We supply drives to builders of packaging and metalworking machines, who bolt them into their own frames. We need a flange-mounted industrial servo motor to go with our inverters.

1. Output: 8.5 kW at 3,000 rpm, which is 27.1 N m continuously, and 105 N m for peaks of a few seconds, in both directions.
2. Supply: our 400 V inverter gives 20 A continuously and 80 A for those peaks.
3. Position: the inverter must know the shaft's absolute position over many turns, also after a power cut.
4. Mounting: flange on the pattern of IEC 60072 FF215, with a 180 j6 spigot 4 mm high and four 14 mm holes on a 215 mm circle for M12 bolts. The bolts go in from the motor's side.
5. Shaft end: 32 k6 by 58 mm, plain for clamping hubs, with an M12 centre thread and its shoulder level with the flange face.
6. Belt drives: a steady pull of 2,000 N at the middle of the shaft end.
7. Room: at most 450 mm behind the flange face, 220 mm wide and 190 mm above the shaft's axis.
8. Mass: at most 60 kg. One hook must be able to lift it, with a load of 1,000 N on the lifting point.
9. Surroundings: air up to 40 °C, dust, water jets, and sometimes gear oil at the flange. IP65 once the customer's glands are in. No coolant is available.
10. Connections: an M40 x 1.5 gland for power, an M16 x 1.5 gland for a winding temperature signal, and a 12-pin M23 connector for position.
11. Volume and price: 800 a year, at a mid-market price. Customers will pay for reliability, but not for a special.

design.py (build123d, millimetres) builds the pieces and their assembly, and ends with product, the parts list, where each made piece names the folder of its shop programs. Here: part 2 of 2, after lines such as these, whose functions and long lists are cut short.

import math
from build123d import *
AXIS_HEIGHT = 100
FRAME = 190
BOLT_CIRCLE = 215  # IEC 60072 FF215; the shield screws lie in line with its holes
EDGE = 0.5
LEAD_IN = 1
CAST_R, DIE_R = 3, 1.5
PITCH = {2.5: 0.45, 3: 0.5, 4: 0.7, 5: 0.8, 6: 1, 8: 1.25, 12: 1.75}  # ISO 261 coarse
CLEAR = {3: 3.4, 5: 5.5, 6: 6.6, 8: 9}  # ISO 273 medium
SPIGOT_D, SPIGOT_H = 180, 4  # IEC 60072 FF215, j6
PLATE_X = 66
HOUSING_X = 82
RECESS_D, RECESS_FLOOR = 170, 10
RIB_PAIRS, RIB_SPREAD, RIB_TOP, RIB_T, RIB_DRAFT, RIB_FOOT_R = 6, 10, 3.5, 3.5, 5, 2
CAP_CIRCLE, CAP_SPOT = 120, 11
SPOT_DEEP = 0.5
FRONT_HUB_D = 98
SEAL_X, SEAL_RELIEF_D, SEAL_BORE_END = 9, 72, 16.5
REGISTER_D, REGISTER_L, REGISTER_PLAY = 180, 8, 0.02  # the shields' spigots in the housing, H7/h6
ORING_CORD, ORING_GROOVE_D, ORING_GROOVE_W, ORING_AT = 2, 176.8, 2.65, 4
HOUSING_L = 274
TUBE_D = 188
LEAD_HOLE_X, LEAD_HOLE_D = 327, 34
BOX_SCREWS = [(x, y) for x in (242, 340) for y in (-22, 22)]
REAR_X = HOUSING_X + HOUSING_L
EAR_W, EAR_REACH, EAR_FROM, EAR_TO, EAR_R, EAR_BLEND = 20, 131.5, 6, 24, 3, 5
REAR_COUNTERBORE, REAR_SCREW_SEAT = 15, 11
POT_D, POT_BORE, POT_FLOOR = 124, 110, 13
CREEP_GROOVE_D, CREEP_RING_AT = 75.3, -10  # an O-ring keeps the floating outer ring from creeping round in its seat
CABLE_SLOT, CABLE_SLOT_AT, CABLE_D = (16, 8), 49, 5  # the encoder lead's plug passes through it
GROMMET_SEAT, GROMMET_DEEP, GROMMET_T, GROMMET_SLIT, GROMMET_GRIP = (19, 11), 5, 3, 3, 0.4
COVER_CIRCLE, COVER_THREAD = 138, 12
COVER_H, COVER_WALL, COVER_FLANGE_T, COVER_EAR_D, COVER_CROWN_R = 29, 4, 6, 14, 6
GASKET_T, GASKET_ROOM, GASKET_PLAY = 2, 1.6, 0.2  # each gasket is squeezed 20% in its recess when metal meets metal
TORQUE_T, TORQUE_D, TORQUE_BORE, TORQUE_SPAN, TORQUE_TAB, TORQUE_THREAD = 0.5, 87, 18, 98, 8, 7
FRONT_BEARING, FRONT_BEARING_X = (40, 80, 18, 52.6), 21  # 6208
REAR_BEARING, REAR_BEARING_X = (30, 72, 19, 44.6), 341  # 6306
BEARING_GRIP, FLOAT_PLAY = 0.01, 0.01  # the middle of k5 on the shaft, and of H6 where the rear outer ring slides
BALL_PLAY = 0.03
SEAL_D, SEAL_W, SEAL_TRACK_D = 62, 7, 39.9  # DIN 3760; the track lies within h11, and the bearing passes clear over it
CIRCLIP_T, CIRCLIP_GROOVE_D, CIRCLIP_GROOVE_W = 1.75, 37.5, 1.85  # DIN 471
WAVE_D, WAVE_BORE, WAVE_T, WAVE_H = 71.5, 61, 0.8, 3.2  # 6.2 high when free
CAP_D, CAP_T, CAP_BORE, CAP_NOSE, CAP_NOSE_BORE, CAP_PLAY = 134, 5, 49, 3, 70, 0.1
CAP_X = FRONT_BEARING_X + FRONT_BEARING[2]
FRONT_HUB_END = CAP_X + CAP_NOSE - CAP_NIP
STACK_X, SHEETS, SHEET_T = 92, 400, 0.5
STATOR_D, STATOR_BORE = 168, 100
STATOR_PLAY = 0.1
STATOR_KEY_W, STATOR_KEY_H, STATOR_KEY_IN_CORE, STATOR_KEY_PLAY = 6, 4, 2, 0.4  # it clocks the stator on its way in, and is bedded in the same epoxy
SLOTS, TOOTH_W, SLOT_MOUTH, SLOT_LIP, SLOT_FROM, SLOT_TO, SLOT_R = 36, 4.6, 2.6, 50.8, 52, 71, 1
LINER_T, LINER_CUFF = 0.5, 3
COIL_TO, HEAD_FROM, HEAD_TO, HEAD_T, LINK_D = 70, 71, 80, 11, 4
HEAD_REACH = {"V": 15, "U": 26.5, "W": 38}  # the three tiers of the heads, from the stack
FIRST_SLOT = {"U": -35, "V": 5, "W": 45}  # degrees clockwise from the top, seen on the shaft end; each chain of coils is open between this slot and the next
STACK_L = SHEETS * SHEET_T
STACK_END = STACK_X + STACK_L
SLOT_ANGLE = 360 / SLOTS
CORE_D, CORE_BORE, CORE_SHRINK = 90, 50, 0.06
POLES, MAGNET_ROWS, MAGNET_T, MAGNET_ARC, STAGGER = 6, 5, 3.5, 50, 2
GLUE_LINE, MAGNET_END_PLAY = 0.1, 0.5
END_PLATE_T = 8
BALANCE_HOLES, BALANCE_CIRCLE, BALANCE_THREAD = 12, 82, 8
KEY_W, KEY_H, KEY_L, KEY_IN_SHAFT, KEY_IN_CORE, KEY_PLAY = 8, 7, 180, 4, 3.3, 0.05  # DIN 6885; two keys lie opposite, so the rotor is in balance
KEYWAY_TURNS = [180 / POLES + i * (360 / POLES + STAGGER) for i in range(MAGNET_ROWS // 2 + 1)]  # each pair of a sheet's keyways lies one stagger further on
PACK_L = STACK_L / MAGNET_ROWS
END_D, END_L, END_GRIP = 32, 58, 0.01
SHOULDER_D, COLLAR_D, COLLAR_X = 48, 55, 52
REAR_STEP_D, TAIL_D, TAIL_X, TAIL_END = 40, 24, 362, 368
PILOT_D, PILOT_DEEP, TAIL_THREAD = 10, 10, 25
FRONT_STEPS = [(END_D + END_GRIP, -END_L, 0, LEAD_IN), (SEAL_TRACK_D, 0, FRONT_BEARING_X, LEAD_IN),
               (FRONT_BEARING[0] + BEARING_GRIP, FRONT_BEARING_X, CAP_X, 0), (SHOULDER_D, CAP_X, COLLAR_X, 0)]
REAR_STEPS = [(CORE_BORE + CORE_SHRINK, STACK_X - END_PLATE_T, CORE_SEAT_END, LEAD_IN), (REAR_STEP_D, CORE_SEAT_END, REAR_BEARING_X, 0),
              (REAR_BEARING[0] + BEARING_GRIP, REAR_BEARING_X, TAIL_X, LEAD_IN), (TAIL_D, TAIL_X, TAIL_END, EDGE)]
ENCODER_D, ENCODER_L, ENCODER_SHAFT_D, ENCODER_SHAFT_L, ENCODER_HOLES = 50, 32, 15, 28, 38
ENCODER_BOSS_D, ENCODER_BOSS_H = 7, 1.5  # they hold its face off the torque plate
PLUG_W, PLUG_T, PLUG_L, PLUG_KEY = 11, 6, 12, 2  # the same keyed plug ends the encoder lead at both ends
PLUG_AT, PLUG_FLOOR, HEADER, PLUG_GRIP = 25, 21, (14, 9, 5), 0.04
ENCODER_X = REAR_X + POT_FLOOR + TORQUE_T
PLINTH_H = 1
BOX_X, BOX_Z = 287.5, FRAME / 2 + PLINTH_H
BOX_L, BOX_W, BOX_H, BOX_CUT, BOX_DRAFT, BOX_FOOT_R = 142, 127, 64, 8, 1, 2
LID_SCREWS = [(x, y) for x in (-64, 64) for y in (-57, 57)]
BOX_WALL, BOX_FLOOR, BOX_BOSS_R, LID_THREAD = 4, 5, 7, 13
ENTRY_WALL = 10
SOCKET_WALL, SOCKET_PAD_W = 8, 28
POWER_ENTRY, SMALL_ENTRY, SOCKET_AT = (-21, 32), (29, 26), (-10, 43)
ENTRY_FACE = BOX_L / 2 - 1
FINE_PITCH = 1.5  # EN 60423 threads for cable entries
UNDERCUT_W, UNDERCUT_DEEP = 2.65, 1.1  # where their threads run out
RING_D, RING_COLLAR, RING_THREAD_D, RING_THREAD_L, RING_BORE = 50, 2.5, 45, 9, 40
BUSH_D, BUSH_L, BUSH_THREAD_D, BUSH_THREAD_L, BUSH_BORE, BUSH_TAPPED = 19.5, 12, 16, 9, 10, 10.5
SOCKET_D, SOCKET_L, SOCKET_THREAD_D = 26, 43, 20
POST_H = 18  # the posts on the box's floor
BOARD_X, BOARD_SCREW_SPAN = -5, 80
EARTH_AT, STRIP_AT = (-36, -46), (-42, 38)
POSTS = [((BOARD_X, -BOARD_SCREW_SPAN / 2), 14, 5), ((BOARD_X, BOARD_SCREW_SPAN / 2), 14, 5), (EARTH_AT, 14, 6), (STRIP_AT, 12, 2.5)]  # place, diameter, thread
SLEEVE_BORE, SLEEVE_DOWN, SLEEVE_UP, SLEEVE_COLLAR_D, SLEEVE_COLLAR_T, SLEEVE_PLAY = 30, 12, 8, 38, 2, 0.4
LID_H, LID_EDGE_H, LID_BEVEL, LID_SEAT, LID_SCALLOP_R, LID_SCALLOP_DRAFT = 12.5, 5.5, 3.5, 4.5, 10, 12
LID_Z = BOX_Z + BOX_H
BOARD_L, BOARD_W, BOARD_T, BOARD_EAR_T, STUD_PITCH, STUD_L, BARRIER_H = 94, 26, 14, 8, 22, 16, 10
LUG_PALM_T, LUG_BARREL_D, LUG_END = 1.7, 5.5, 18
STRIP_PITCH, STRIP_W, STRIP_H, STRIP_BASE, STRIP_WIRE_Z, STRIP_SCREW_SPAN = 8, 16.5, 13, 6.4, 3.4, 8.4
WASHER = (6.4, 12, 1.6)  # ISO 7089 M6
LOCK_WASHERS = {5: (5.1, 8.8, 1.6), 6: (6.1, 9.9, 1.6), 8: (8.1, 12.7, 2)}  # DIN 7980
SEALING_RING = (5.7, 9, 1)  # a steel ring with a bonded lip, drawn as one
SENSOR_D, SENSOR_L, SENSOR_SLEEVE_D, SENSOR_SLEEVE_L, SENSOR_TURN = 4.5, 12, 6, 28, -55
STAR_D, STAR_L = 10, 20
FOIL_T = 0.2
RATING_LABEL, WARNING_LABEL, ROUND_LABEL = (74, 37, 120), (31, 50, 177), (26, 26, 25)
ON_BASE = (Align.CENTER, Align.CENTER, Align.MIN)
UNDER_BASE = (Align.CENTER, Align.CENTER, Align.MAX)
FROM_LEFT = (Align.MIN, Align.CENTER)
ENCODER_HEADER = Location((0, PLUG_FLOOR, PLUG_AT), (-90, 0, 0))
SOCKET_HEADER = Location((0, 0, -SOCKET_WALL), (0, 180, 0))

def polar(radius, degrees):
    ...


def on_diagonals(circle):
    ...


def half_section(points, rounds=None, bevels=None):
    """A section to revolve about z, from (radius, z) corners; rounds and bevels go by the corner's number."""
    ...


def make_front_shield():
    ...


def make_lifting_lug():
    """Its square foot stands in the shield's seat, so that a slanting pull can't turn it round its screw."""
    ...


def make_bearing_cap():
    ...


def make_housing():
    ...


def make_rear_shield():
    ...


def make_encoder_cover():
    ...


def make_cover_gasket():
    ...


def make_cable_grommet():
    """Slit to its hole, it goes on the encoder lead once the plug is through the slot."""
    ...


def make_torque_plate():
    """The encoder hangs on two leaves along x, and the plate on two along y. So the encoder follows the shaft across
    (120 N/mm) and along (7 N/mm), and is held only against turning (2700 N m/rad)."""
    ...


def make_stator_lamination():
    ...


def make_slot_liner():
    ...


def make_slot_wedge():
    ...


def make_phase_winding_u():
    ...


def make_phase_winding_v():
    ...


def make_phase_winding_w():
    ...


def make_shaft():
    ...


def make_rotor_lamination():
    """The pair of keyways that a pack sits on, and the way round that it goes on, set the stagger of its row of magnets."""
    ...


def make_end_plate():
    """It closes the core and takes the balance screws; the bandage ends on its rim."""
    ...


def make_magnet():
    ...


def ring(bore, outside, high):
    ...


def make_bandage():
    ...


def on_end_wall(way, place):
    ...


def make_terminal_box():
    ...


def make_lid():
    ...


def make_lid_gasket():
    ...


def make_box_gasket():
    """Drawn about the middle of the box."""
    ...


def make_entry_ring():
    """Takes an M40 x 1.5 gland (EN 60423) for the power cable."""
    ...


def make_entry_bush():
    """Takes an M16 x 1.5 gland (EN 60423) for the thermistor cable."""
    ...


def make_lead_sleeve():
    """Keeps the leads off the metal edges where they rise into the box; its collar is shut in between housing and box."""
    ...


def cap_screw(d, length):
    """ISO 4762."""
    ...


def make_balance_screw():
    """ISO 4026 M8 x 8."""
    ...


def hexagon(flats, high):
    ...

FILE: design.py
def make_lid_screw():
    """ISO 4017 M6 x 16."""
    with BuildPart() as screw:
        add(hexagon(10, 4))
        revolve(half_section([(0, -16), (3, -16), (3, 0), (0, 0)], bevels={1: 0.6}), Axis.Z)
    return screw.part


def make_terminal_nut():
    """ISO 4032 M6."""
    with BuildPart() as nut:
        add(hexagon(10, 5.2))
        Hole(3)
    return nut.part


def lock_washer(d):
    bore, outside, thick = LOCK_WASHERS[d]
    with BuildPart() as washer:
        add(ring(bore, outside, thick))
        with Locations(Location((outside / 2, 0, thick / 2), (30, 0, 0))):
            Box(outside / 2, 0.3, 4 * thick, mode=Mode.SUBTRACT)
    return washer.part


def ball_row(bore, outside, width, play=0):
    with BuildPart() as row:
        with Locations((0, 0, width / 2)):
            Torus((bore + outside) / 4, 0.15 * (outside - bore) + play)
    return row.part


def inner_ring(bore, outside, width, land):
    with BuildPart() as part:
        revolve(half_section([(bore / 2, 0), (land / 2, 0), (land / 2, width), (bore / 2, width)], bevels={0: LEAD_IN, 3: LEAD_IN}), Axis.Z)
        add(ball_row(bore, outside, width, BALL_PLAY), mode=Mode.SUBTRACT)
    return part.part


def outer_ring(bore, outside, width, land):
    """With its row of balls and both shields."""
    inside, shoulder, r = land / 2 + BALL_PLAY, (outside + bore - land) / 2 + 1, outside / 2
    with BuildPart() as part:
        revolve(half_section([(inside, EDGE), (shoulder, EDGE), (shoulder, 0), (r, 0), (r, width), (shoulder, width), (shoulder, width - EDGE), (inside, width - EDGE)],
                             bevels={3: LEAD_IN, 4: LEAD_IN}), Axis.Z)
        add(ball_row(bore, outside, width))
    return part.part


def make_shaft_seal():
    """Its closed back, with the dust lip, lies on z = 0; the sprung lip opens toward +z."""
    r, h, w = SEAL_TRACK_D / 2, (SEAL_D - SEAL_TRACK_D) / 2, SEAL_W
    case = [(0.93, 0), (1, 0.1), (1, 0.9), (0.93, 1), (0.76, 1), (0.72, 0.95), (0.72, 0.28)]
    lip = [(0.3, 0.28), (0.25, 0.42), (0.3, 0.56), (0.3, 0.76), (0.36, 0.8), (0.36, 0.88), (0.3, 0.95), (0.23, 0.95), (0, 0.72), (0.205, 0.28),
           (0.21, 0.18), (0, 0.1), (0, 0.04), (0.22, 0)]
    with BuildPart() as seal:
        revolve(half_section([(r + a * h, b * w) for a, b in case] + [(r + a * w, b * w) for a, b in lip]), Axis.Z)
    return seal.part


def make_circlip():
    inner, lug, width, hole, lug_w, gap = CIRCLIP_GROOVE_D / 2, 6, 4.4, 2.5, 5, 5.6
    across = (gap + lug_w) / 2
    with BuildPart() as clip:
        with BuildSketch():
            with Locations((0, 0.2 * width)):
                Circle(inner + 0.8 * width)
            with Locations((-across, -0.6 * inner), (across, -0.6 * inner)):
                Rectangle(lug_w, inner + lug, align=(Align.CENTER, Align.MAX))
            Circle(inner + lug, mode=Mode.INTERSECT)
            Circle(inner, mode=Mode.SUBTRACT)
            Rectangle(gap, inner + 2 * lug, align=(Align.CENTER, Align.MAX), mode=Mode.SUBTRACT)
            down = math.sqrt((inner + lug - hole) ** 2 - across ** 2)
            with Locations((-across, -down), (across, -down)):
                Circle(hole / 2, mode=Mode.SUBTRACT)
        extrude(amount=CIRCLIP_T)
    return clip.part


def make_wave_spring():
    wave = (WAVE_H - WAVE_T) / 2
    rim = lambda d: Edge.make_spline([(*polar(d / 2, a), wave + wave * math.cos(math.radians(3 * a))) for a in range(0, 360, 10)], periodic=True)
    with BuildPart() as spring:
        extrude(Face.make_surface_from_curves(rim(WAVE_BORE), rim(WAVE_D)), amount=WAVE_T, dir=(0, 0, 1))
    return spring.part


def o_ring(bore):
    with BuildPart() as part:
        Torus((bore + ORING_CORD) / 2, ORING_CORD / 2)
    return part.part


def parallel_key(wide, high):
    with BuildPart() as key:
        with BuildSketch():
            SlotOverall(KEY_L, wide)
        extrude(amount=high)
        chamfer(key.edges().filter_by(Plane.XY), EDGE)
    return key.part


def rod(d, length):
    with BuildPart() as part:
        Cylinder(d / 2, length, align=ON_BASE)
        chamfer(part.edges().filter_by(GeomType.CIRCLE), d / 12)
    return part.part


def plug_shape(thick):
    """The groove along one side is its key."""
    with BuildPart() as plug:
        with BuildSketch():
            RectangleRounded(PLUG_W, thick, EDGE)
            with Locations((0, PLUG_T / 2)):
                Rectangle(PLUG_KEY, PLUG_KEY, mode=Mode.SUBTRACT)
        extrude(amount=PLUG_L)
    return plug.part


def make_lead_plug():
    return plug_shape(PLUG_T)


def make_encoder_body():
    bore, plug = ENCODER_SHAFT_D / 2 + BALL_PLAY, plug_shape(PLUG_T - PLUG_GRIP)
    with BuildPart() as body:
        revolve(half_section([(bore, ENCODER_BOSS_H), (ENCODER_D / 2, ENCODER_BOSS_H), (ENCODER_D / 2, ENCODER_L), (bore, ENCODER_L)], bevels={1: EDGE, 2: 2}), Axis.Z)
        with PolarLocations(ENCODER_HOLES / 2, 2, start_angle=90):
            Cylinder(ENCODER_BOSS_D / 2, ENCODER_BOSS_H, align=ON_BASE)
            Cylinder(3 / 2, TORQUE_THREAD, align=ON_BASE, mode=Mode.SUBTRACT)
        with Locations(ENCODER_HEADER):
            Box(*HEADER, align=ON_BASE)
            add(plug, mode=Mode.SUBTRACT)
    return body.part


def make_encoder_shaft():
    pilot, bore = PILOT_D / 2 - BEARING_GRIP, CLEAR[5] / 2
    with BuildPart() as shaft:
        revolve(half_section([(bore, 2 - PILOT_DEEP), (pilot, 2 - PILOT_DEEP), (pilot, 0), (ENCODER_SHAFT_D / 2, 0), (ENCODER_SHAFT_D / 2, ENCODER_SHAFT_L),
                              (bore, ENCODER_SHAFT_L)], bevels={1: EDGE}), Axis.Z)
    return shaft.part


def make_feedback_socket():
    """M23 receptacle with its key and twelve pins, and a header at its back that passes through its tapped hole."""
    plug = plug_shape(PLUG_T - PLUG_GRIP)
    collar, thread, nose, mouth = SOCKET_D / 2, SOCKET_THREAD_D / 2, 23 / 2, SOCKET_L - 14
    with BuildPart() as socket:
        revolve(half_section([(0, -SOCKET_WALL), (thread, -SOCKET_WALL), (thread, 0), (collar, 0), (collar, mouth), (nose, mouth), (nose, SOCKET_L),
                              (nose - 1.5, SOCKET_L), (nose - 1.5, mouth), (0, mouth)], bevels={1: LEAD_IN, 4: LEAD_IN, 6: EDGE}), Axis.Z)
        with Locations((0, 0, mouth)):
            with Locations(*[polar(6.5, 40 * i) for i in range(9)], *[polar(2.2, 120 * i) for i in range(3)]):
                Cylinder(0.5, 8, align=ON_BASE)
            with Locations((0, nose - 1.5)):
                Box(2, 2, 12, align=ON_BASE)
        with Locations(SOCKET_HEADER):
            Box(*HEADER, align=ON_BASE)
            add(plug, mode=Mode.SUBTRACT)
    return socket.part


def make_terminal_board():
    with BuildPart() as board:
        with BuildSketch():
            RectangleRounded(BOARD_W, BOARD_L, CAST_R)
        extrude(amount=BOARD_EAR_T)
        Box(BOARD_W, 3 * STUD_PITCH + 2, BOARD_T, align=ON_BASE)
        with GridLocations(1, STUD_PITCH, 1, 4):
            Box(BOARD_W, 2, BOARD_T + BARRIER_H, align=ON_BASE)
        with GridLocations(1, BOARD_SCREW_SPAN, 1, 2):
            Hole(CLEAR[5] / 2)
        with Locations((0, 0, BOARD_T)):
            with GridLocations(1, STUD_PITCH, 1, 3):
                Cylinder(6, BOARD_EAR_T, align=UNDER_BASE, mode=Mode.SUBTRACT)
    return board.part


def make_terminal_stud():
    """Its collar, on which the lug lies, ends at z = 0."""
    with BuildPart() as stud:
        revolve(half_section([(0, -BOARD_EAR_T - 1), (6, -BOARD_EAR_T - 1), (6, 0), (3, 0), (3, STUD_L), (0, STUD_L)], bevels={4: 0.6}), Axis.Z)
    return stud.part


def make_cable_lug():
    palm, barrel, bore = 10, 8, 3.8
    with BuildPart() as lug:
        with BuildSketch():
            Circle(palm / 2)
            Rectangle(palm / 2, palm, align=FROM_LEFT)
            Circle(WASHER[0] / 2, mode=Mode.SUBTRACT)
        extrude(amount=LUG_PALM_T)
        with BuildSketch(Plane.YZ.offset(palm / 2)):
            with Locations((0, LUG_PALM_T / 2)):
                RectangleRounded(palm, LUG_PALM_T, 0.2 * LUG_PALM_T)
        for x in (palm / 2 + 1.5, LUG_END - barrel, LUG_END):
            wide, high = (palm, LUG_PALM_T) if x < LUG_END - barrel else (LUG_BARREL_D, LUG_BARREL_D)
            with BuildSketch(Plane.YZ.offset(x)):
                with Locations((0, high / 2)):
                    RectangleRounded(wide, high, 0.49 * high)
        loft(ruled=True)
        with Locations(Location((LUG_END, 0, LUG_BARREL_D / 2), (0, 90, 0))):
            Cylinder(bore / 2, barrel, align=UNDER_BASE, mode=Mode.SUBTRACT)
    return lug.part


def make_terminal_strip():
    with BuildPart() as strip:
        Box(STRIP_PITCH + 5, 5, 2.5, align=ON_BASE)
        with GridLocations(STRIP_PITCH, 1, 2, 1):
            Box(STRIP_PITCH - 1, STRIP_W, STRIP_BASE, align=ON_BASE)
            with GridLocations(1, STRIP_SCREW_SPAN, 1, 2):
                Cylinder(3, STRIP_H, align=ON_BASE)
                with Locations((0, 0, STRIP_H)):
                    Hole(2.2, 1.5)
            with Locations(Location((0, 0, STRIP_WIRE_Z), (90, 0, 0))):
                Cylinder(1.4, STRIP_W, mode=Mode.SUBTRACT)
        Hole(2.7 / 2)
    return strip.part


def flat_label(length, width, radius):
    with BuildPart() as label:
        with BuildSketch():
            Circle(width / 2) if 2 * radius == width else RectangleRounded(length, width, radius)
        extrude(amount=FOIL_T)
    return label.part


def make_rating_label():
    """It follows the round band of the housing, about whose axis it is drawn."""
    length, width, _ = RATING_LABEL
    with BuildPart() as label:
        Cylinder(TUBE_D / 2 + FOIL_T, length + 2)
        Hole(TUBE_D / 2)
        with BuildSketch(Plane.YZ):
            RectangleRounded(width, length, 1.5)
        extrude(amount=-FRAME, mode=Mode.INTERSECT)
    return label.part


# ---------------------------------------------------------------- places

def on_axis(x, turn=0):
    """On the shaft's axis at x, with the piece's z to the rear and its y up, then turned about the axis."""
    return Plane((x, 0, AXIS_HEIGHT), x_dir=(0, 1, 0), z_dir=(1, 0, 0)).location * Rot(0, 0, turn)


def at(x, y, z):
    """A point, with z from the shaft's axis."""
    return [x, y, AXIS_HEIGHT + z]


def in_box(x, y, z):
    return at(BOX_X + x, y, BOX_Z + z)


def in_head(x, radius, degrees):
    """A point in the rear winding head, by its angle from the top."""
    return at(x, *polar(radius, 90 + degrees))


def on_last_head(d, length, degrees):
    """Where a small round part is laced along the rearmost winding head."""
    return Location(in_head(STACK_END + HEAD_REACH["W"] + d / 2, (HEAD_FROM + HEAD_TO) / 2, degrees), (90 + degrees, 0, 0)) * Pos(0, 0, -length / 2)


def rotor_sheet_place(i):
    """The first three packs sit on one pair of keyways each; the last two go on the other way round, and mirror the first two."""
    x, steps = STACK_X + SHEET_T * i, i * MAGNET_ROWS // SHEETS - MAGNET_ROWS // 2
    way = on_axis(x + SHEET_T) * FORWARD if steps > 0 else on_axis(x)
    return way * Rot(0, 0, -KEYWAY_TURNS[abs(steps)])


FORWARD = Rot(180, 0, 0)

if __name__ == "__main__":
    box_place = Location(in_box(0, 0, 0))
    corners = [Pos(x, y) for x, y in on_diagonals(BOLT_CIRCLE)]
    lug_corner = corners[1]
    front_seats = [on_axis(PLATE_X + (0 if c is lug_corner else SPOT_DEEP)) * c * FORWARD for c in corners]
    rear_seats = [on_axis(REAR_X + REAR_SCREW_SEAT) * c for c in corners]
    cap_seats = [on_axis(RECESS_FLOOR + SPOT_DEEP, 360 / RIB_PAIRS * i) * Pos(CAP_CIRCLE / 2, 0) * FORWARD for i in range(RIB_PAIRS)]
    cover_x = REAR_X + EAR_TO
    cover_seats = [on_axis(cover_x + COVER_FLANGE_T - SPOT_DEEP) * Pos(x, y) for x, y in on_diagonals(COVER_CIRCLE)]
    floor_seats = [box_place * Pos(x - BOX_X, y, BOX_FLOOR - SPOT_DEEP) for x, y in BOX_SCREWS]
    board_seats = [box_place * Pos(*place, POST_H + BOARD_EAR_T) for place, _, _ in POSTS[:2]]
    lid_seats = [Location(at(BOX_X + x, y, LID_Z + LID_SEAT - SPOT_DEEP)) for x, y in LID_SCREWS]
    stud_z = POST_H + BOARD_T + 1
    stud_y = {"U": STUD_PITCH, "V": 0, "W": -STUD_PITCH}
    stud_seats = [box_place * Pos(BOARD_X, y, stud_z) for y in stud_y.values()]
    earth_seat = box_place * Pos(*EARTH_AT, POST_H)
    sheet_x = [STACK_X + SHEET_T * i for i in range(SHEETS)]
    slot_turns = [SLOT_ANGLE * (i + 0.5) for i in range(SLOTS)]
    head_x = {phase: STACK_END + reach for phase, reach in HEAD_REACH.items()}
    head_r = (HEAD_FROM + HEAD_TO) / 2
    row_turns = [STAGGER * (row - (MAGNET_ROWS - 1) / 2) for row in range(MAGNET_ROWS)]
    magnet_places = [(STACK_X + PACK_L * row + MAGNET_END_PLAY / 2, turn + 360 / POLES * i) for row, turn in enumerate(row_turns) for i in range(POLES)]
    plate_places = [on_axis(STACK_X), on_axis(STACK_END) * FORWARD]
    balance_seats = [place * Pos(0, side * BALANCE_CIRCLE / 2, -END_PLATE_T) * FORWARD for place in plate_places for side in (-1, 1)]
    socket_place = box_place * on_end_wall(1, SOCKET_AT)
    grommet_x = REAR_X + POT_FLOOR - GROMMET_DEEP

    stator_sheet, rotor_sheet, liner, wedge = make_stator_lamination(), make_rotor_lamination(), make_slot_liner(), make_slot_wedge()
    magnet, end_plate, key, balance_screw = make_magnet(), make_end_plate(), parallel_key(KEY_W, KEY_H), make_balance_screw()
    shield_o_ring, lead_plug = o_ring(ORING_GROOVE_D), make_lead_plug()
    shield_screw, bearing_screw, m5_screw, m3_screw = cap_screw(8, 35), cap_screw(5, 40), cap_screw(5, 16), cap_screw(3, 6)
    box_screw, lid_screw, nut, stud, cable_lug = cap_screw(5, 14), make_lid_screw(), make_terminal_nut(), make_terminal_stud(), make_cable_lug()
    lock = {d: lock_washer(d) for d in LOCK_WASHERS}
    washer, sealing_ring = ring(*WASHER), ring(*SEALING_RING)
    over_lock = {d: Pos(0, 0, sizes[2]) for d, sizes in LOCK_WASHERS.items()}
    over_washer, over_lug = Pos(0, 0, WASHER[2]), Pos(0, 0, LUG_PALM_T)

    assembly = Compound(children=[
        on_axis(HOUSING_X) * make_housing(),  # Housing-1
        on_axis(0) * make_front_shield(),  # Front shield-1
        on_axis(REAR_X) * make_rear_shield(),  # Rear shield-1
        on_axis(PLATE_X) * lug_corner * make_lifting_lug(),  # Lifting lug-1
        *[seat * lock[8] for seat in front_seats + rear_seats],  # Lock washer M8
        *[seat * over_lock[8] * shield_screw for seat in front_seats + rear_seats],  # Shield screw
        *[on_axis(x) * shield_o_ring for x in (HOUSING_X + ORING_AT, REAR_X - ORING_AT)],  # Shield O-ring
        on_axis(SEAL_X + SEAL_W) * FORWARD * make_shaft_seal(),  # Shaft seal-1
        on_axis(FRONT_BEARING_X) * outer_ring(*FRONT_BEARING),  # Front bearing outer ring-1
        on_axis(FRONT_BEARING_X) * inner_ring(*FRONT_BEARING),  # Front bearing inner ring-1
        on_axis(FRONT_BEARING_X - CIRCLIP_T) * make_circlip(),  # Circlip-1
        on_axis(CAP_X) * make_bearing_cap(),  # Bearing cap-1
        *[seat * sealing_ring for seat in cap_seats],  # Sealing ring
        *[seat * Pos(0, 0, SEALING_RING[2]) * bearing_screw for seat in cap_seats],  # Bearing cap screw, thread lock
        on_axis(REAR_BEARING_X) * outer_ring(*REAR_BEARING),  # Rear bearing outer ring-1
        on_axis(REAR_BEARING_X) * inner_ring(*REAR_BEARING),  # Rear bearing inner ring-1
        on_axis(REAR_BEARING_X + REAR_BEARING[2]) * make_wave_spring(),  # Wave spring-1
        on_axis(REAR_X + CREEP_RING_AT) * o_ring(REAR_BEARING[1]),  # Bearing O-ring-1
        *[on_axis(x) * stator_sheet for x in sheet_x],  # Stator lamination
        Location(at(STACK_X + STACK_L / 2, 0, STATOR_D / 2 - STATOR_KEY_IN_CORE)) * parallel_key(STATOR_KEY_W, STATOR_KEY_H),  # Stator key-1
        *[on_axis(STACK_X - LINER_CUFF, turn) * liner for turn in slot_turns],  # Slot liner
        *[on_axis(STACK_X - LINER_CUFF, turn) * wedge for turn in slot_turns],  # Slot wedge
        on_axis(STACK_X, 90 + FIRST_SLOT["U"]) * make_phase_winding_u(),  # Phase winding U-1
        on_axis(STACK_X, 90 + FIRST_SLOT["V"]) * make_phase_winding_v(),  # Phase winding V-1
        on_axis(STACK_X, 90 + FIRST_SLOT["W"]) * make_phase_winding_w(),  # Phase winding W-1
        on_last_head(STAR_D, STAR_L, 180) * rod(STAR_D, STAR_L),  # Star point-1
        on_last_head(SENSOR_SLEEVE_D, SENSOR_L, SENSOR_TURN) * rod(SENSOR_D, SENSOR_L),  # Thermistor-1
        on_last_head(SENSOR_SLEEVE_D, SENSOR_SLEEVE_L, SENSOR_TURN) * ring(SENSOR_D, SENSOR_SLEEVE_D, SENSOR_SLEEVE_L),  # Thermistor sleeve-1
        on_axis(0) * make_shaft(),  # Shaft-1
        *[on_axis(STACK_X + STACK_L / 2, turn) * Location((CORE_BORE / 2 - KEY_IN_SHAFT, 0, 0), (0, 90, 0)) * key for turn in (0, 180)],  # Rotor key
        *[rotor_sheet_place(i) * rotor_sheet for i in range(SHEETS)],  # Rotor lamination
        *[on_axis(x, turn) * magnet for x, turn in magnet_places],  # Magnet
        *[place * end_plate for place in plate_places],  # Rotor end plate
        *[seat * balance_screw for seat in balance_seats],  # Balance screw, thread lock
        on_axis(STACK_X - END_PLATE_T + EDGE) * make_bandage(),  # Rotor bandage-1
        on_axis(ENCODER_X) * make_encoder_body(),  # Encoder body-1
        on_axis(TAIL_END) * make_encoder_shaft(),  # Encoder shaft-1
        on_axis(TAIL_END + ENCODER_SHAFT_L) * cap_screw(5, 50),  # Encoder screw, thread lock-1
        on_axis(ENCODER_X - TORQUE_T) * make_torque_plate(),  # Torque plate-1
        *[on_axis(ENCODER_X - TORQUE_T) * Pos(0, side * ENCODER_HOLES / 2) * FORWARD * m3_screw for side in (-1, 1)],  # Torque plate screw, thread lock
        *[on_axis(ENCODER_X) * Pos(side * TORQUE_SPAN / 2, 0) * m3_screw for side in (-1, 1)],  # Torque plate screw, thread lock
        on_axis(grommet_x) * Pos(0, CABLE_SLOT_AT) * make_cable_grommet(),  # Cable grommet-1
        *[header * lead_plug for header in (on_axis(ENCODER_X) * ENCODER_HEADER, socket_place * SOCKET_HEADER)],  # Encoder lead plug
        on_axis(cover_x - GASKET_ROOM) * make_cover_gasket(),  # Cover gasket-1
        on_axis(cover_x) * make_encoder_cover(),  # Encoder cover-1
        *[seat * lock[5] for seat in cover_seats + board_seats + floor_seats],  # Lock washer M5
        *[seat * over_lock[5] * m5_screw for seat in cover_seats + board_seats],  # Screw M5x16
        box_place * Pos(0, 0, GASKET_ROOM - GASKET_T - PLINTH_H) * make_box_gasket(),  # Box gasket-1
        box_place * make_terminal_box(),  # Terminal box-1
        *[seat * over_lock[5] * box_screw for seat in floor_seats],  # Box screw
        Location(at(LEAD_HOLE_X, 0, FRAME / 2)) * make_lead_sleeve(),  # Lead sleeve-1
        box_place * on_end_wall(-1, POWER_ENTRY) * make_entry_ring(),  # Entry ring-1
        box_place * on_end_wall(-1, SMALL_ENTRY) * make_entry_bush(),  # Entry bush-1
        socket_place * make_feedback_socket(),  # Feedback socket-1
        box_place * Pos(BOARD_X, 0, POST_H) * make_terminal_board(),  # Terminal board-1
        *[seat * stud for seat in stud_seats],  # Terminal stud
        *[seat * cable_lug for seat in stud_seats],  # Cable lug
        *[seat * over_lug * washer for seat in stud_seats],  # Terminal washer
        *[seat * over_lug * over_washer * over_lock[6] * nut for seat in stud_seats],  # Terminal nut
        earth_seat * washer,  # Terminal washer-4
        *[seat * lock[6] for seat in [*lid_seats, earth_seat * over_washer, *[seat * over_lug * over_washer for seat in stud_seats]]],  # Lock washer M6
        earth_seat * over_washer * over_lock[6] * cap_screw(6, 12),  # Earth screw-1
        box_place * Location((*STRIP_AT, POST_H), (0, 0, 90)) * make_terminal_strip(),  # Thermistor terminal strip-1
        box_place * Pos(*STRIP_AT, POST_H + STRIP_BASE) * cap_screw(2.5, 12),  # Strip screw, thread lock-1
        box_place * Pos(0, 0, BOX_H - GASKET_ROOM) * make_lid_gasket(),  # Lid gasket-1
        Location(at(BOX_X, 0, LID_Z)) * make_lid(),  # Lid-1
        *[seat * over_lock[6] * lid_screw for seat in lid_seats],  # Lid screw
        on_axis(RATING_LABEL[2], -2) * make_rating_label(),  # Rating label-1
        Location(at(WARNING_LABEL[2], 0, FRAME / 2)) * flat_label(*WARNING_LABEL[:2], 2.5),  # Warning label-1
        Location(at(ROUND_LABEL[2], 0, FRAME / 2)) * flat_label(*ROUND_LABEL[:2], ROUND_LABEL[1] / 2),  # Round label-1
    ])

    def copies(piece, first, last=None):
        """The names of a piece's copies: the first so many, or from first to last."""
        return [f"{piece}-{i}" for i in (range(first, last + 1) if last else range(1, first + 1))]

    def put(names, way, travel):
        return {"put": [names] if isinstance(names, str) else names, "from": way, "travel": travel}

    def made(folder, material, finish, **more):
        return {"folder": folder, "material": material, "finish": finish, **more}

    def bought(name, material, finish, grams, **more):
        return {"bought": name, "material": material, "finish": finish, "grams": grams, **more}

    def thread(male, d, pitch, start, end):
        return {"male": male, "d": d, "pitch": pitch, "from": list(start), "to": list(end)}

    def entry_thread(way, place, d, wall):
        return thread(False, d, FINE_PITCH, (way * ENTRY_FACE, *place), (way * (ENTRY_FACE - wall), *place))

    def lead(d, finish, *points):
        return {"d": d, "finish": finish, "through": [["frame", point, way] for point, way in points]}

    def fit(d, z, size, **more):
        return {"at": [d / 2, 0, z], "size": size, **more}

    def level(radius, z, place):
        return {"at": [0, radius, z], "place": place}

    def drawing(face, pilot, *features):
        return {"general": "ISO 2768-mK", "datums": [face, pilot], "features": list(features)}

    def tangent(degrees, way):
        return [0, *polar(way, 180 + degrees)]

    def laced(x, *places):
        """A lead's way round the back of the heads, by radius and angle."""
        way = math.copysign(1, places[-1][1] - places[0][1])
        return [(in_head(x, radius, degrees), tangent(degrees, way)) for radius, degrees in places]

    def off_last_head(degrees, way):
        return in_head(head_x["W"] - EDGE, head_r - 1, degrees), [0.3, *tangent(degrees, way)[1:]]

    def sensor_lead(side):
        """From the sensor along its sleeve, and up through the lead hole beside the phase leads."""
        x = head_x["W"] + SENSOR_SLEEVE_D / 2 + side * 1.1
        along = [(on_last_head(SENSOR_SLEEVE_D, 0, SENSOR_TURN) * Pos(side * 1.1, 0, z)).position for z in (SENSOR_L / 2, SENSOR_SLEEVE_L / 2)]
        return [*[(list(point), tangent(SENSOR_TURN, 1)) for point in along], *laced(x, (head_r, -30), (head_r - 2, -14)),
                (at(x, 11, FRAME / 2 - SLEEVE_DOWN), UP), (at(x, 11, floor_z), UP)]

    band_r = (FRAME + REGISTER_D) / 4
    spigot_limits = [REGISTER_PLAY - 0.03, REGISTER_PLAY]  # h6 of the register, opened by 0.005 for the lathe
    FRONT, REAR, UP, DOWN, FAR, NEAR = [-1, 0, 0], [1, 0, 0], [0, 0, 1], [0, 0, -1], [0, 1, 0], [0, -1, 0]
    BLACK, BLACK_STEEL = "#3a383f paint", "blackened steel"
    stator_sheets, rotor_sheets = copies("Stator lamination", SHEETS), copies("Rotor lamination", SHEETS)
    liners, wedges, magnets = copies("Slot liner", SLOTS), copies("Slot wedge", SLOTS), copies("Magnet", POLES * MAGNET_ROWS)
    windings = {phase: f"Phase winding {phase}-1" for phase in HEAD_REACH}
    slot_phase = [next(p for p, first in FIRST_SLOT.items() if round(turn - 90 - first) % (360 // POLES) in (0, SLOT_ANGLE)) for turn in slot_turns]
    coil_r, floor_z, bend = (SLOT_FROM + COIL_TO) / 2, FRAME / 2 + SLEEVE_UP, 16
    lug_mouth = {phase: in_box(BOARD_X + LUG_END, y, stud_z + LUG_BARREL_D / 2) for phase, y in stud_y.items()}
    rise_x, rise_y = {"U": LEAD_HOLE_X + 8, "V": LEAD_HOLE_X + 8, "W": head_x["W"] + 2.5}, {"U": 6, "V": -6, "W": -11}
    # A phase is fed at one end of its chain and starred at the other, one pole further on. The phases follow each other at 120 electrical
    # degrees, so that U, V, W turn the shaft clockwise, seen on its end (IEC 60034-8).
    feed_slot = {phase: first + SLOT_ANGLE * (phase == "U") for phase, first in FIRST_SLOT.items()}
    star_side = {"U": -1, "V": 1, "W": 1}
    star_slot = {phase: slot + star_side[phase] * 360 / POLES for phase, slot in feed_slot.items()}
    coil_end = lambda phase, slot, x: (in_head(x, coil_r - 1, slot[phase]), REAR)
    upturn = {phase: (at(rise_x[phase], rise_y[phase], z), UP) for phase, z in (("U", FRAME / 2 - SLEEVE_DOWN), ("V", coil_r - 2 + bend))}
    feeds = {"U": [coil_end("U", feed_slot, head_x["U"] - 1), (in_head(rise_x["U"], coil_r + 6, -12), [0, *polar(1, 135)]), upturn["U"]],
             "V": [coil_end("V", feed_slot, head_x["V"] - 1), (at(rise_x["V"] - bend, rise_y["V"], coil_r - 2), REAR), upturn["V"]],
             "W": [off_last_head(feed_slot["W"] - 2, -1), *laced(rise_x["W"], (head_r - 3, 30), (head_r - 5, 18)),
                   (at(rise_x["W"], rise_y["W"], FRAME / 2 - SLEEVE_DOWN), UP)]}
    star_x = {"U": head_x["W"] + 7.5, "V": head_x["W"] + 7.5, "W": rise_x["W"]}
    stars = {phase: [coil_end(phase, star_slot, head_x[phase] - 1), coil_end(phase, star_slot, star_x[phase] - bend),
                     *laced(star_x[phase], (coil_r - 1, star_slot[phase] + star_side[phase] * 16), (head_r, star_side[phase] * 150))]
             for phase in "UV"}
    stars["W"] = [off_last_head(star_slot["W"] + 2, 1), *laced(star_x["W"], (head_r, 120), (head_r, 150))]
    packs = [rotor_sheets[SHEETS * row // MAGNET_ROWS:SHEETS * (row + 1) // MAGNET_ROWS] for row in range(MAGNET_ROWS)]
    keys, balance_screws, plugs = copies("Rotor key", 2), copies("Balance screw, thread lock", 4), copies("Encoder lead plug", 2)

    product = {
        "name": "AC servo motor, frame 100, 8.5 kW at 3000 rpm, with multi-turn encoder",
        "yearly": 800,
        "pieces": {
            "Housing": made("housing", "aluminium 6063-T6", BLACK),
            "Front shield": made("front_shield", "aluminium A356", BLACK),  # the flange face is masked and stays bare
            "Rear shield": made("rear_shield", "aluminium A356", BLACK),
            "Lifting lug": made("lifting_lug", "structural steel S355", BLACK),
            "Bearing cap": made("bearing_cap", "alloy steel 42CrMo4", "zinc steel"),

            "Stator lamination": made("stator_lamination", "electrical steel M400-50A", "steel"),
            "Slot liner": made("slot_liner", "PET", "#e9e2c8 plastic"),
            "Slot wedge": made("slot_wedge", "PET", "#d8c9a0 plastic"),
            "Shaft": made("shaft", "steel C45", "bright steel"),
            "Rotor lamination": made("rotor_lamination", "electrical steel M400-50A", "steel"),
            "Rotor end plate": made("rotor_end_plate", "stainless steel 303", "stainless steel"),
            "Torque plate": made("torque_plate", "stainless spring steel 301", "stainless steel"),
            "Encoder cover": made("encoder_cover", "aluminium A356", BLACK),
            "Cover gasket": made("cover_gasket", "rubber FKM", "black rubber"),
            "Cable grommet": made("cable_grommet", "silicone", "black rubber"),
            "Terminal box": made("terminal_box", "aluminium A356", BLACK,
                                 threads=[entry_thread(-1, POWER_ENTRY, RING_THREAD_D, ENTRY_WALL), entry_thread(-1, SMALL_ENTRY, BUSH_THREAD_D, ENTRY_WALL)]),
            "Box gasket": made("box_gasket", "rubber FKM", "black rubber"),
            "Lid": made("lid", "aluminium A356", BLACK),
            "Lid gasket": made("lid_gasket", "rubber NBR", "black rubber"),
            "Entry ring": made("entry_ring", "brass C360", BLACK, inside="nickel",  # its collar is sprayed with the box
                               threads=[thread(True, RING_THREAD_D, FINE_PITCH, (0, 0, -UNDERCUT_W), (0, 0, -RING_THREAD_L))]),
            "Entry bush": made("entry_bush", "brass C360", "nickel", threads=[thread(True, BUSH_THREAD_D, FINE_PITCH, (0, 0, -UNDERCUT_W), (0, 0, -BUSH_THREAD_L))]),
            "Lead sleeve": made("lead_sleeve", "PTFE", "white plastic"),
            # wire, wound into the slots and impregnated; copper fills 48% of the room drawn, and phase paper and lacing go with it
            **{f"Phase winding {phase}": bought("enamelled copper wire 1.0 mm, class F, 6 coils of 7 turns x 8 wires", "copper", "copper", grams)
               for phase, grams in (("U", 1500), ("V", 1400), ("W", 1600))},
            "Star point": bought("insulated parallel crimp splice 25 mm2", "copper", "tin", 7),
            "Thermistor": bought("winding thermistor KTY84-130 in shrink tube, with sleeved PTFE leads, reinforced insulation, tested at 4 kV", "glass", "white plastic", 0.5),
            "Thermistor sleeve": bought("silicone-coated glass sleeving 4.5 x 6, class H, 7 kV, cut to 28", "silicone", "#d9c98c plastic", 0.5),
            "Magnet": bought("NdFeB arc magnet N38SH, R45.1 x R48.6 x 50 deg x 39.5", "neodymium magnet", "nickel", 42),
            "Rotor bandage": bought("glass banding tape with epoxy, 20 x 0.2, two layers", "glass fibre epoxy", "#d9c98c plastic", 50),
            "Stator key": bought("parallel key, low form, 6 x 4 x 180, steel C45", "steel C45", "bright steel", 33),
            "Rotor key": bought("parallel key DIN6885 A 8 x 7 x 180, steel C45", "steel C45", "bright steel", 78),
            "Balance screw, thread lock": {"bought": "ISO4026 M8x8"},
            "Front bearing outer ring": bought("ball bearing 6208-2Z C3, 40 x 80 x 18, high-temperature polyurea grease", "bearing steel 100Cr6", "bright steel", 260),
            "Front bearing inner ring": bought("ball bearing 6208-2Z C3, 40 x 80 x 18, high-temperature polyurea grease", "bearing steel 100Cr6", "bright steel", 110),
            "Rear bearing outer ring": bought("ball bearing 6306-2Z C3, 30 x 72 x 19, high-temperature polyurea grease", "bearing steel 100Cr6", "bright steel", 240),
            "Rear bearing inner ring": bought("ball bearing 6306-2Z C3, 30 x 72 x 19, high-temperature polyurea grease", "bearing steel 100Cr6", "bright steel", 110),
            "Circlip": bought("shaft circlip DIN 471 40 x 1.75, groove 37.5 x 1.85", "spring steel", "blackened spring steel", 6, flexible=True),
            "Wave spring": bought("wave spring washer for bearing 6306, 71.5 x 61 x 0.8, free height 6.2, 150 N", "spring steel", "bright steel", 7),
            # its sprung lip faces the water or gear oil outside, and grease is packed between its two lips
            "Shaft seal": bought("rotary shaft seal 40 x 62 x 7, type AS, fkm", "rubber FKM", "black rubber", 27),
            "Shield O-ring": {"bought": "ORING 175x2", "material": "rubber FKM", "finish": "black rubber"},  # drawn as stretched 1% onto its groove
            "Bearing O-ring": {"bought": "ORING 72x2", "material": "rubber FKM", "finish": "black rubber"},
            "Sealing ring": bought("bonded seal M5, 5.7 x 9 x 1, fkm", "zinc steel", "zinc steel", 0.2),
            "Encoder lead plug": bought("keyed plug, 10 poles in two rows, 2 mm pitch, friction lock, 250 V 2 A", "pa6", "white plastic", 0.8),
            "Encoder body": bought("multi-turn absolute sine-cosine encoder 50 mm, 1024 periods, 4096 turns, 7 to 12 V", "aluminium", "#2f5f9e plastic", 160,
                                   threads=[thread(False, 3, PITCH[3], (0, side * ENCODER_HOLES / 2, 0), (0, side * ENCODER_HOLES / 2, TORQUE_THREAD)) for side in (-1, 1)]),
            "Encoder shaft": bought("multi-turn absolute sine-cosine encoder 50 mm, 1024 periods, 4096 turns, 7 to 12 V", "stainless steel", "stainless steel", 40),
            "Feedback socket": bought("M23 signal socket, 12 pins, M20 x 1.5 thread, with seal and 10-pole header, pole 9 on its shell, 160 V 7 A", "brass", "nickel", 85,
                                      threads=[thread(True, SOCKET_THREAD_D, FINE_PITCH, (0, 0, 0), (0, 0, -SOCKET_WALL))]),
            "Terminal board": bought("motor terminal board, 3 studs M6, 690 V 63 A", "bakelite", "#7a4a2a plastic", 45),
            "Terminal stud": bought("motor terminal board, 3 studs M6, 690 V 63 A", "brass", "brass", 12, threads=[thread(True, 6, PITCH[6], (0, 0, 0), (0, 0, STUD_L))]),
            "Cable lug": bought("bare ring terminal 6 mm2, M6", "copper, tinned", "tin", 2.1),
            "Terminal washer": {"bought": "ISO7089 M6", "finish": "brass"},
            "Terminal nut": {"bought": "ISO4032 M6", "finish": "brass"},
            "Thermistor terminal strip": bought("terminal strip, 2 poles, 2.5 mm2, 450 V, 24 A", "pa6", "white plastic", 4.5),
            "Shield screw": {"bought": "ISO4762 M8x35", "finish": BLACK_STEEL},
            "Bearing cap screw, thread lock": {"bought": "ISO4762 M5x40", "finish": BLACK_STEEL},
            "Encoder screw, thread lock": {"bought": "ISO4762 M5x50"},
            "Torque plate screw, thread lock": {"bought": "ISO4762 M3x6"},
            "Screw M5x16": {"bought": "ISO4762 M5x16", "finish": BLACK_STEEL},
            "Box screw": {"bought": "ISO4762 M5x14"},
            "Earth screw": {"bought": "ISO4762 M6x12", "finish": "zinc steel"},
            "Strip screw, thread lock": {"bought": "ISO4762 M2.5x12"},
            "Lid screw": {"bought": "ISO4017 M6x16", "finish": BLACK_STEEL},
            **{f"Lock washer M{d}": bought(f"spring lock washer M{d}, DIN 7980, square section, {bore} x {outside} x {thick}", "spring steel", BLACK_STEEL, grams)
               for (d, (bore, outside, thick)), grams in zip(LOCK_WASHERS.items(), (0.5, 0.6, 1))},
            "Rating label": bought("self-adhesive foil label 74 x 37", "PET", "#7fb8c8 plastic", 0.7),
            "Warning label": bought("self-adhesive foil label 50 x 31", "PET", "white plastic", 0.4),
            "Round label": bought("self-adhesive foil label, round 26", "PET", "#efec6a plastic", 0.2),
        },
        "bodies": {
            "frame": ["Housing-1"],
            "rotor": ["Shaft-1", *keys, *rotor_sheets, *magnets, *copies("Rotor end plate", 2), *balance_screws, "Rotor bandage-1", "Front bearing inner ring-1",
                      "Rear bearing inner ring-1", "Circlip-1", "Encoder shaft-1", "Encoder screw, thread lock-1"],
        },
        "joins": [
            # the stator's stack and the rotor's five packs are baked together by their bonding varnish
            *[[a, b, "glue"] for sheets in (stator_sheets, *packs) for a, b in zip(sheets, sheets[1:])],
            *[[name, "Housing-1", "glue"] for name in (stator_sheets[0], stator_sheets[-1], "Stator key-1")],
            *[[sheet, "Shaft-1", "press"] for pack in packs for sheet in (pack[0], pack[-1])],
            # resin bonds liners, wedges and winding to all the sheets; the star point is crimped to the three phase ends, and is
            # laced to the last head like the thermistor
            *[[name, stator_sheets[0], "glue"] for name in liners],
            *[[name, windings[phase], "glue"] for names in (liners, wedges) for name, phase in zip(names, slot_phase)],
            ["Star point-1", windings["W"], "glue"], ["Thermistor sleeve-1", windings["W"], "glue"], ["Thermistor-1", "Thermistor sleeve-1", "glue"],
            *[[name, packs[i // POLES][len(packs[0]) // 2], "glue"] for i, name in enumerate(magnets)],
            *[[name, "Rotor bandage-1", "glue"] for name in (*magnets, *copies("Rotor end plate", 2))],
            *[[name, "Shaft-1", "press"] for name in (*copies("Rotor end plate", 2), "Front bearing inner ring-1", "Rear bearing inner ring-1")],
            ["Shaft seal-1", "Front shield-1", "press"], ["Cable grommet-1", "Rear shield-1", "press"],
            [plugs[0], "Encoder body-1", "press"], [plugs[1], "Feedback socket-1", "press"],
            *[[name, "Terminal box-1", "glue"] for name in ("Entry ring-1", "Entry bush-1")],  # thread sealant locks and seals them
            ["Rating label-1", "Housing-1", "glue"], ["Warning label-1", "Housing-1", "glue"], ["Round label-1", "Front shield-1", "glue"],
        ],
        "joints": [{"name": "rotor", "type": "hinge", "on": "frame", "moves": "rotor", "at": at(FRONT_BEARING_X, 0, 0), "axis": REAR}],
        "drives": [{"joint": "rotor", "by": [windings["W"], "Rotor bandage-1"], "rated": 27.1, "peak": 105, "speed": 3000 * 6, "brake": False}],
        "tools": [{"on": "Shaft-1", "at": at(-END_L / 2, 0, 0), "payload_kg": 0}],
        # The inverter stands in a cabinet of its own, and holds the stop circuit (safe torque off).
        #   Power: 3 x 400 V from the inverter, 18 A rated, 70 A peak; M40 entry, studs U, V, W, 4 mm2 leads, windings, star point.
        #   Earth: M40 entry, earth screw on its bare post; the box screws, in bare threads, bond the box to the housing.
        #   Encoder: 7 to 12 V, 80 mA from the inverter's feedback input; M23 socket, shielded lead of eight cores with a plug at each end.
        #     Poles 1 to 8: supply, 0 V, and the sine, cosine and data pairs; 9: the shield's drain wire, earthed by the socket's shell in its bare thread; 10: empty.
        #   Thermistor: 2 mA from the inverter's temperature input; M16 entry, terminal strip, two sleeved leads.
        "cables": [
            *[lead(4.4, finish, *feeds[phase], (at(rise_x[phase], rise_y[phase], floor_z), UP), (lug_mouth[phase], FRONT))
              for phase, finish in (("U", "black rubber"), ("V", "blue plastic"), ("W", "red plastic"))],
            *[lead(4.4, "#d9c98c plastic", *stars[phase], (at(star_x[phase], -side * STAR_L / 2, -head_r), [0, side, 0])) for phase, side in star_side.items()],
            lead(CABLE_D, "grey plastic", (at(ENCODER_X + PLUG_AT, 0, PLUG_FLOOR + PLUG_L), UP),
                 *[(at(x, 0, CABLE_SLOT_AT), FRONT) for x in (ENCODER_X + PLUG_AT - bend, LEAD_HOLE_X + 11 + bend)],
                 (at(LEAD_HOLE_X + 11, 0, CABLE_SLOT_AT + bend), UP), (at(LEAD_HOLE_X + 11, 0, floor_z), UP),
                 (in_box(ENTRY_FACE - SOCKET_WALL - PLUG_L + CABLE_D / 2 + 1, SOCKET_AT[0], SOCKET_AT[1] - PLUG_T / 2), UP)),
            *[lead(2, finish, *sensor_lead(side), (in_box(BOARD_X + BOARD_W / 2, BOARD_L / 2 + 5 + side, POST_H + STRIP_WIRE_Z), FRONT),
                   (in_box(BOARD_X - BOARD_W / 2 + 3, BOARD_L / 2 + 5 + side, POST_H + STRIP_WIRE_Z), FRONT),
                   (in_box(STRIP_AT[0] + STRIP_W / 2, STRIP_AT[1] + side * STRIP_PITCH / 2, POST_H + STRIP_WIRE_Z), FRONT))
              for side, finish in ((-1, "white plastic"), (1, "brown plastic"))],
        ],
        "order": [
            {"put": ["Housing-1"]},
            {"group": "stator", "steps": [
                {"put": stator_sheets[:1]}, *[put(name, REAR, 1) for name in stator_sheets[1:]], put(liners, REAR, STACK_L + 10),
                *[{"put": [name], "in_place": "wound"} for name in windings.values()], put(wedges, REAR, STACK_L + 50),
                {"group": "sensor", "steps": [{"put": ["Thermistor sleeve-1"]}, put("Thermistor-1", tangent(SENSOR_TURN, 1), SENSOR_SLEEVE_L)]},
                put("@sensor", REAR, 10), put("Star point-1", REAR, 10), put("Stator key-1", UP, 5)]},
            # the housing stands at 140 C on an aluminium mandrel, which centres the stator's bore on the rear register until the epoxy has cured;
            # it stays wider round the stack, so its front register is finished afterwards
            put("@stator", FRONT, HOUSING_L),
            {"group": "front end", "steps": [{"put": ["Front shield-1"]}, put("Shaft seal-1", REAR, 90), put("Shield O-ring-1", REAR, 10)]},
            *[{"group": f"pack {row + 1}", "steps": [{"put": pack[:1]}, *[put(name, REAR, 1) for name in pack[1:]]]} for row, pack in enumerate(packs)],
            {"group": "rotor", "steps": [
                {"put": ["Shaft-1"]}, put("Rotor end plate-1", REAR, 290), put(keys[0], FAR, 20), put(keys[1], NEAR, 20),
                *[put(f"@pack {row + 1}", REAR, 280 - PACK_L * row) for row in range(MAGNET_ROWS)], put("Rotor end plate-2", REAR, 85),
                *[put(name, [0, *polar(1, turn)], 10) for name, (_, turn) in zip(magnets, magnet_places)],
                {"put": ["Rotor bandage-1"], "in_place": "wound"},
                # the rotor is balanced in two planes to ISO 21940 G2.5, 56 g mm a plane: each plate's two screws are moved from
                # opposite holes toward its light side, which gives up to 180 g mm, and more are added if that is not enough
                put(balance_screws[:2], FRONT, 15), put(balance_screws[2:], REAR, 15), put("Bearing cap-1", FRONT, 115),
                put(["Front bearing inner ring-1", "Front bearing outer ring-1"], FRONT, 100), put("Circlip-1", FRONT, 85),
                put(["Rear bearing inner ring-1", "Rear bearing outer ring-1"], REAR, 30),
                put("@front end", FRONT, 155), put(copies("Sealing ring", RIB_PAIRS), FRONT, 20), put(copies("Bearing cap screw, thread lock", RIB_PAIRS), FRONT, 60)]},
            put("@rotor", FRONT, 330), put("Lifting lug-1", UP, 40), put(copies("Lock washer M8", 4), FRONT, 75), put(copies("Shield screw", 4), FRONT, 110),
            {"group": "rear end", "steps": [{"put": ["Rear shield-1"]}, put("Shield O-ring-2", FRONT, 20), put("Wave spring-1", FRONT, 30), put("Bearing O-ring-1", FRONT, 15)]},
            # the encoder lead is laid through the lead hole first, and its plug is passed through the slot as the shield goes on
            put("@rear end", REAR, 40), put("Cable grommet-1", REAR, 30), put(copies("Lock washer M8", 5, 8), REAR, 20), put(copies("Shield screw", 5, 8), REAR, 50),
            {"group": "encoder", "steps": [{"put": ["Encoder body-1", "Encoder shaft-1"]}, put("Torque plate-1", FRONT, 20), put(copies("Torque plate screw, thread lock", 2), FRONT, 20)]},
            put("@encoder", REAR, 30), put("Encoder screw, thread lock-1", REAR, 60), put(copies("Torque plate screw, thread lock", 3, 4), REAR, 45),
            put(plugs[0], UP, 10), put("Cover gasket-1", REAR, 30), put("Encoder cover-1", REAR, 30), put(copies("Lock washer M5", 4), REAR, 30), put(copies("Screw M5x16", 4), REAR, 45),
            {"group": "box", "steps": [
                {"put": ["Terminal box-1"]}, put("Box gasket-1", DOWN, 10), put(["Entry ring-1", "Entry bush-1"], FRONT, 20), put("Feedback socket-1", REAR, 20)]},
            put("Lead sleeve-1", UP, 20), put("@box", UP, 20), put(copies("Lock washer M5", 7, 10), UP, 65), put(copies("Box screw", 4), UP, 80), put(plugs[1], FRONT, 10),
            put(["Terminal board-1", *copies("Terminal stud", 3)], UP, 55), put(copies("Lock washer M5", 5, 6), UP, 45), put(copies("Screw M5x16", 5, 6), UP, 60),
            put(copies("Cable lug", 3), UP, 40), put(copies("Terminal washer", 4), UP, 55), put(copies("Lock washer M6", 5, 8), UP, 55), put(copies("Terminal nut", 3), UP, 40),
            put("Earth screw-1", UP, 60), put("Thermistor terminal strip-1", UP, 55), put("Strip screw, thread lock-1", UP, 60),
            put("Lid gasket-1", UP, 10), put("Lid-1", UP, 20), put(copies("Lock washer M6", 4), UP, 15), put(copies("Lid screw", 4), UP, 30),
            put(["Warning label-1", "Round label-1"], UP, 10), put("Rating label-1", NEAR, 10),
        ],
        "show": [{"move": {"rotor": 90}, "seconds": 0.8}, {"move": {"rotor": 270}, "seconds": 0.8}, {"move": {"rotor": -90}, "seconds": 1.2},
                 {"move": {"rotor": 1440}, "seconds": 3.2, "steady": True}],
        "carries": [{"on": ["Shaft-1"], "newtons": 2000}],  # a belt's pull on the shaft end
        "stands": False, "mounted": ["Front shield-1"],
        # the levels hold the bearing cap's nip within +0.09 and -0.21, and the encoder within 0.35 of its place along the shaft
        "tolerances": {
            "Housing": drawing([0, -band_r, 0], [REGISTER_D / 2, 0, ORING_AT], fit(REGISTER_D, ORING_AT, "H7"), fit(REGISTER_D, HOUSING_L - ORING_AT, "H7", position=0.06),
                               fit(STATOR_D + STATOR_PLAY, STACK_L / 2, "H8", position=0.06), level(-band_r, HOUSING_L, 0.1)),
            "Front shield": drawing([0, -band_r, 0], [SPIGOT_D / 2, 0, -SPIGOT_H / 2], fit(SPIGOT_D, -SPIGOT_H / 2, [-0.013, 0.015]),  # j6, opened by 0.003 for the lathe; each is gauged, and only those within j6 are used
                                    fit(REGISTER_D - REGISTER_PLAY, HOUSING_X + 1, spigot_limits, position=0.04), fit(FRONT_BEARING[1], CAP_X - 5, "H7", position=0.04, ra=1.6),
                                    fit(SEAL_D, SEAL_X + 3, "H8"), level(SEAL_RELIEF_D / 2 + 2, FRONT_BEARING_X, 0.03), level(FRONT_HUB_D / 2 - 4, FRONT_HUB_END, 0.03),
                                    level(-band_r, HOUSING_X, 0.05)),
            "Rear shield": drawing([0, -band_r, 0], [(REGISTER_D - REGISTER_PLAY) / 2, 0, -1], fit(REGISTER_D - REGISTER_PLAY, -1, spigot_limits),
                                   fit(REAR_BEARING[1] + FLOAT_PLAY, 0, [-FLOAT_PLAY, FLOAT_PLAY], position=0.03, ra=1.6), level(-POT_BORE / 2 + 5, POT_FLOOR, 0.05)),
            "Bearing cap": drawing([0, CAP_D / 2 - 2, CAP_NOSE], [(FRONT_BEARING[1] - CAP_PLAY) / 2, 0, CAP_NOSE / 2], level(CAP_NOSE_BORE / 2 + 2, 0, 0.03)),
            "Shaft": drawing([SHOULDER_D / 2 - 1, 0, CAP_X], [FRONT_STEPS[2][0] / 2, 0, CAP_X - 5], fit(FRONT_STEPS[0][0], -END_L / 2, "js6", position=0.02, ra=0.8),
                             fit(SEAL_TRACK_D, SEAL_X + 3, "h8", ra=0.4), fit(FRONT_STEPS[2][0], CAP_X - 5, "js5", ra=0.8),
                             fit(REAR_STEPS[0][0], STACK_X, "js6", position=0.02), fit(REAR_STEPS[2][0], REAR_BEARING_X + 5, "js5", position=0.02, ra=0.8),
                             fit(PILOT_D, TAIL_END - PILOT_DEEP / 2, "H7", position=0.02), level(TAIL_D / 2 - 3, TAIL_END, 0.1),
                             *[{"at": [CORE_BORE / 2 - KEY_IN_SHAFT / 2, side * KEY_W / 2, STACK_X + STACK_L / 2], "place": 0.025} for side in (-1, 1)]),
            "Rotor end plate": drawing([0, CORE_BORE / 2 + 5, 0], [CORE_BORE / 2, 0, -END_PLATE_T / 2], fit(CORE_BORE, -END_PLATE_T / 2, "H7")),
        },
        "spec": {
            "grams": 51000,
            # At the rated point 8500 W leave by the shaft and about 500 W as heat (iron 330, copper 100, magnets, bearings and seal 70);
            # with a quarter of that going into the machine's flange, the housing reaches 100 C in air of 40 C. The supply has 300 W to spare.
            "volts": 400, "watts": 9300, "rpm": 3000,
            "ip": 65,  # once the installer has put his glands into the two open entries
            "mates": [["Front shield-1", "PCD 215"]],
            "loads": [{"joint": "rotor", "newton_metres": 105}, {"on": "Lifting lug-1", "newtons": 1000, "way": [-0.66, -0.43, 0.62]}],
        },
    }
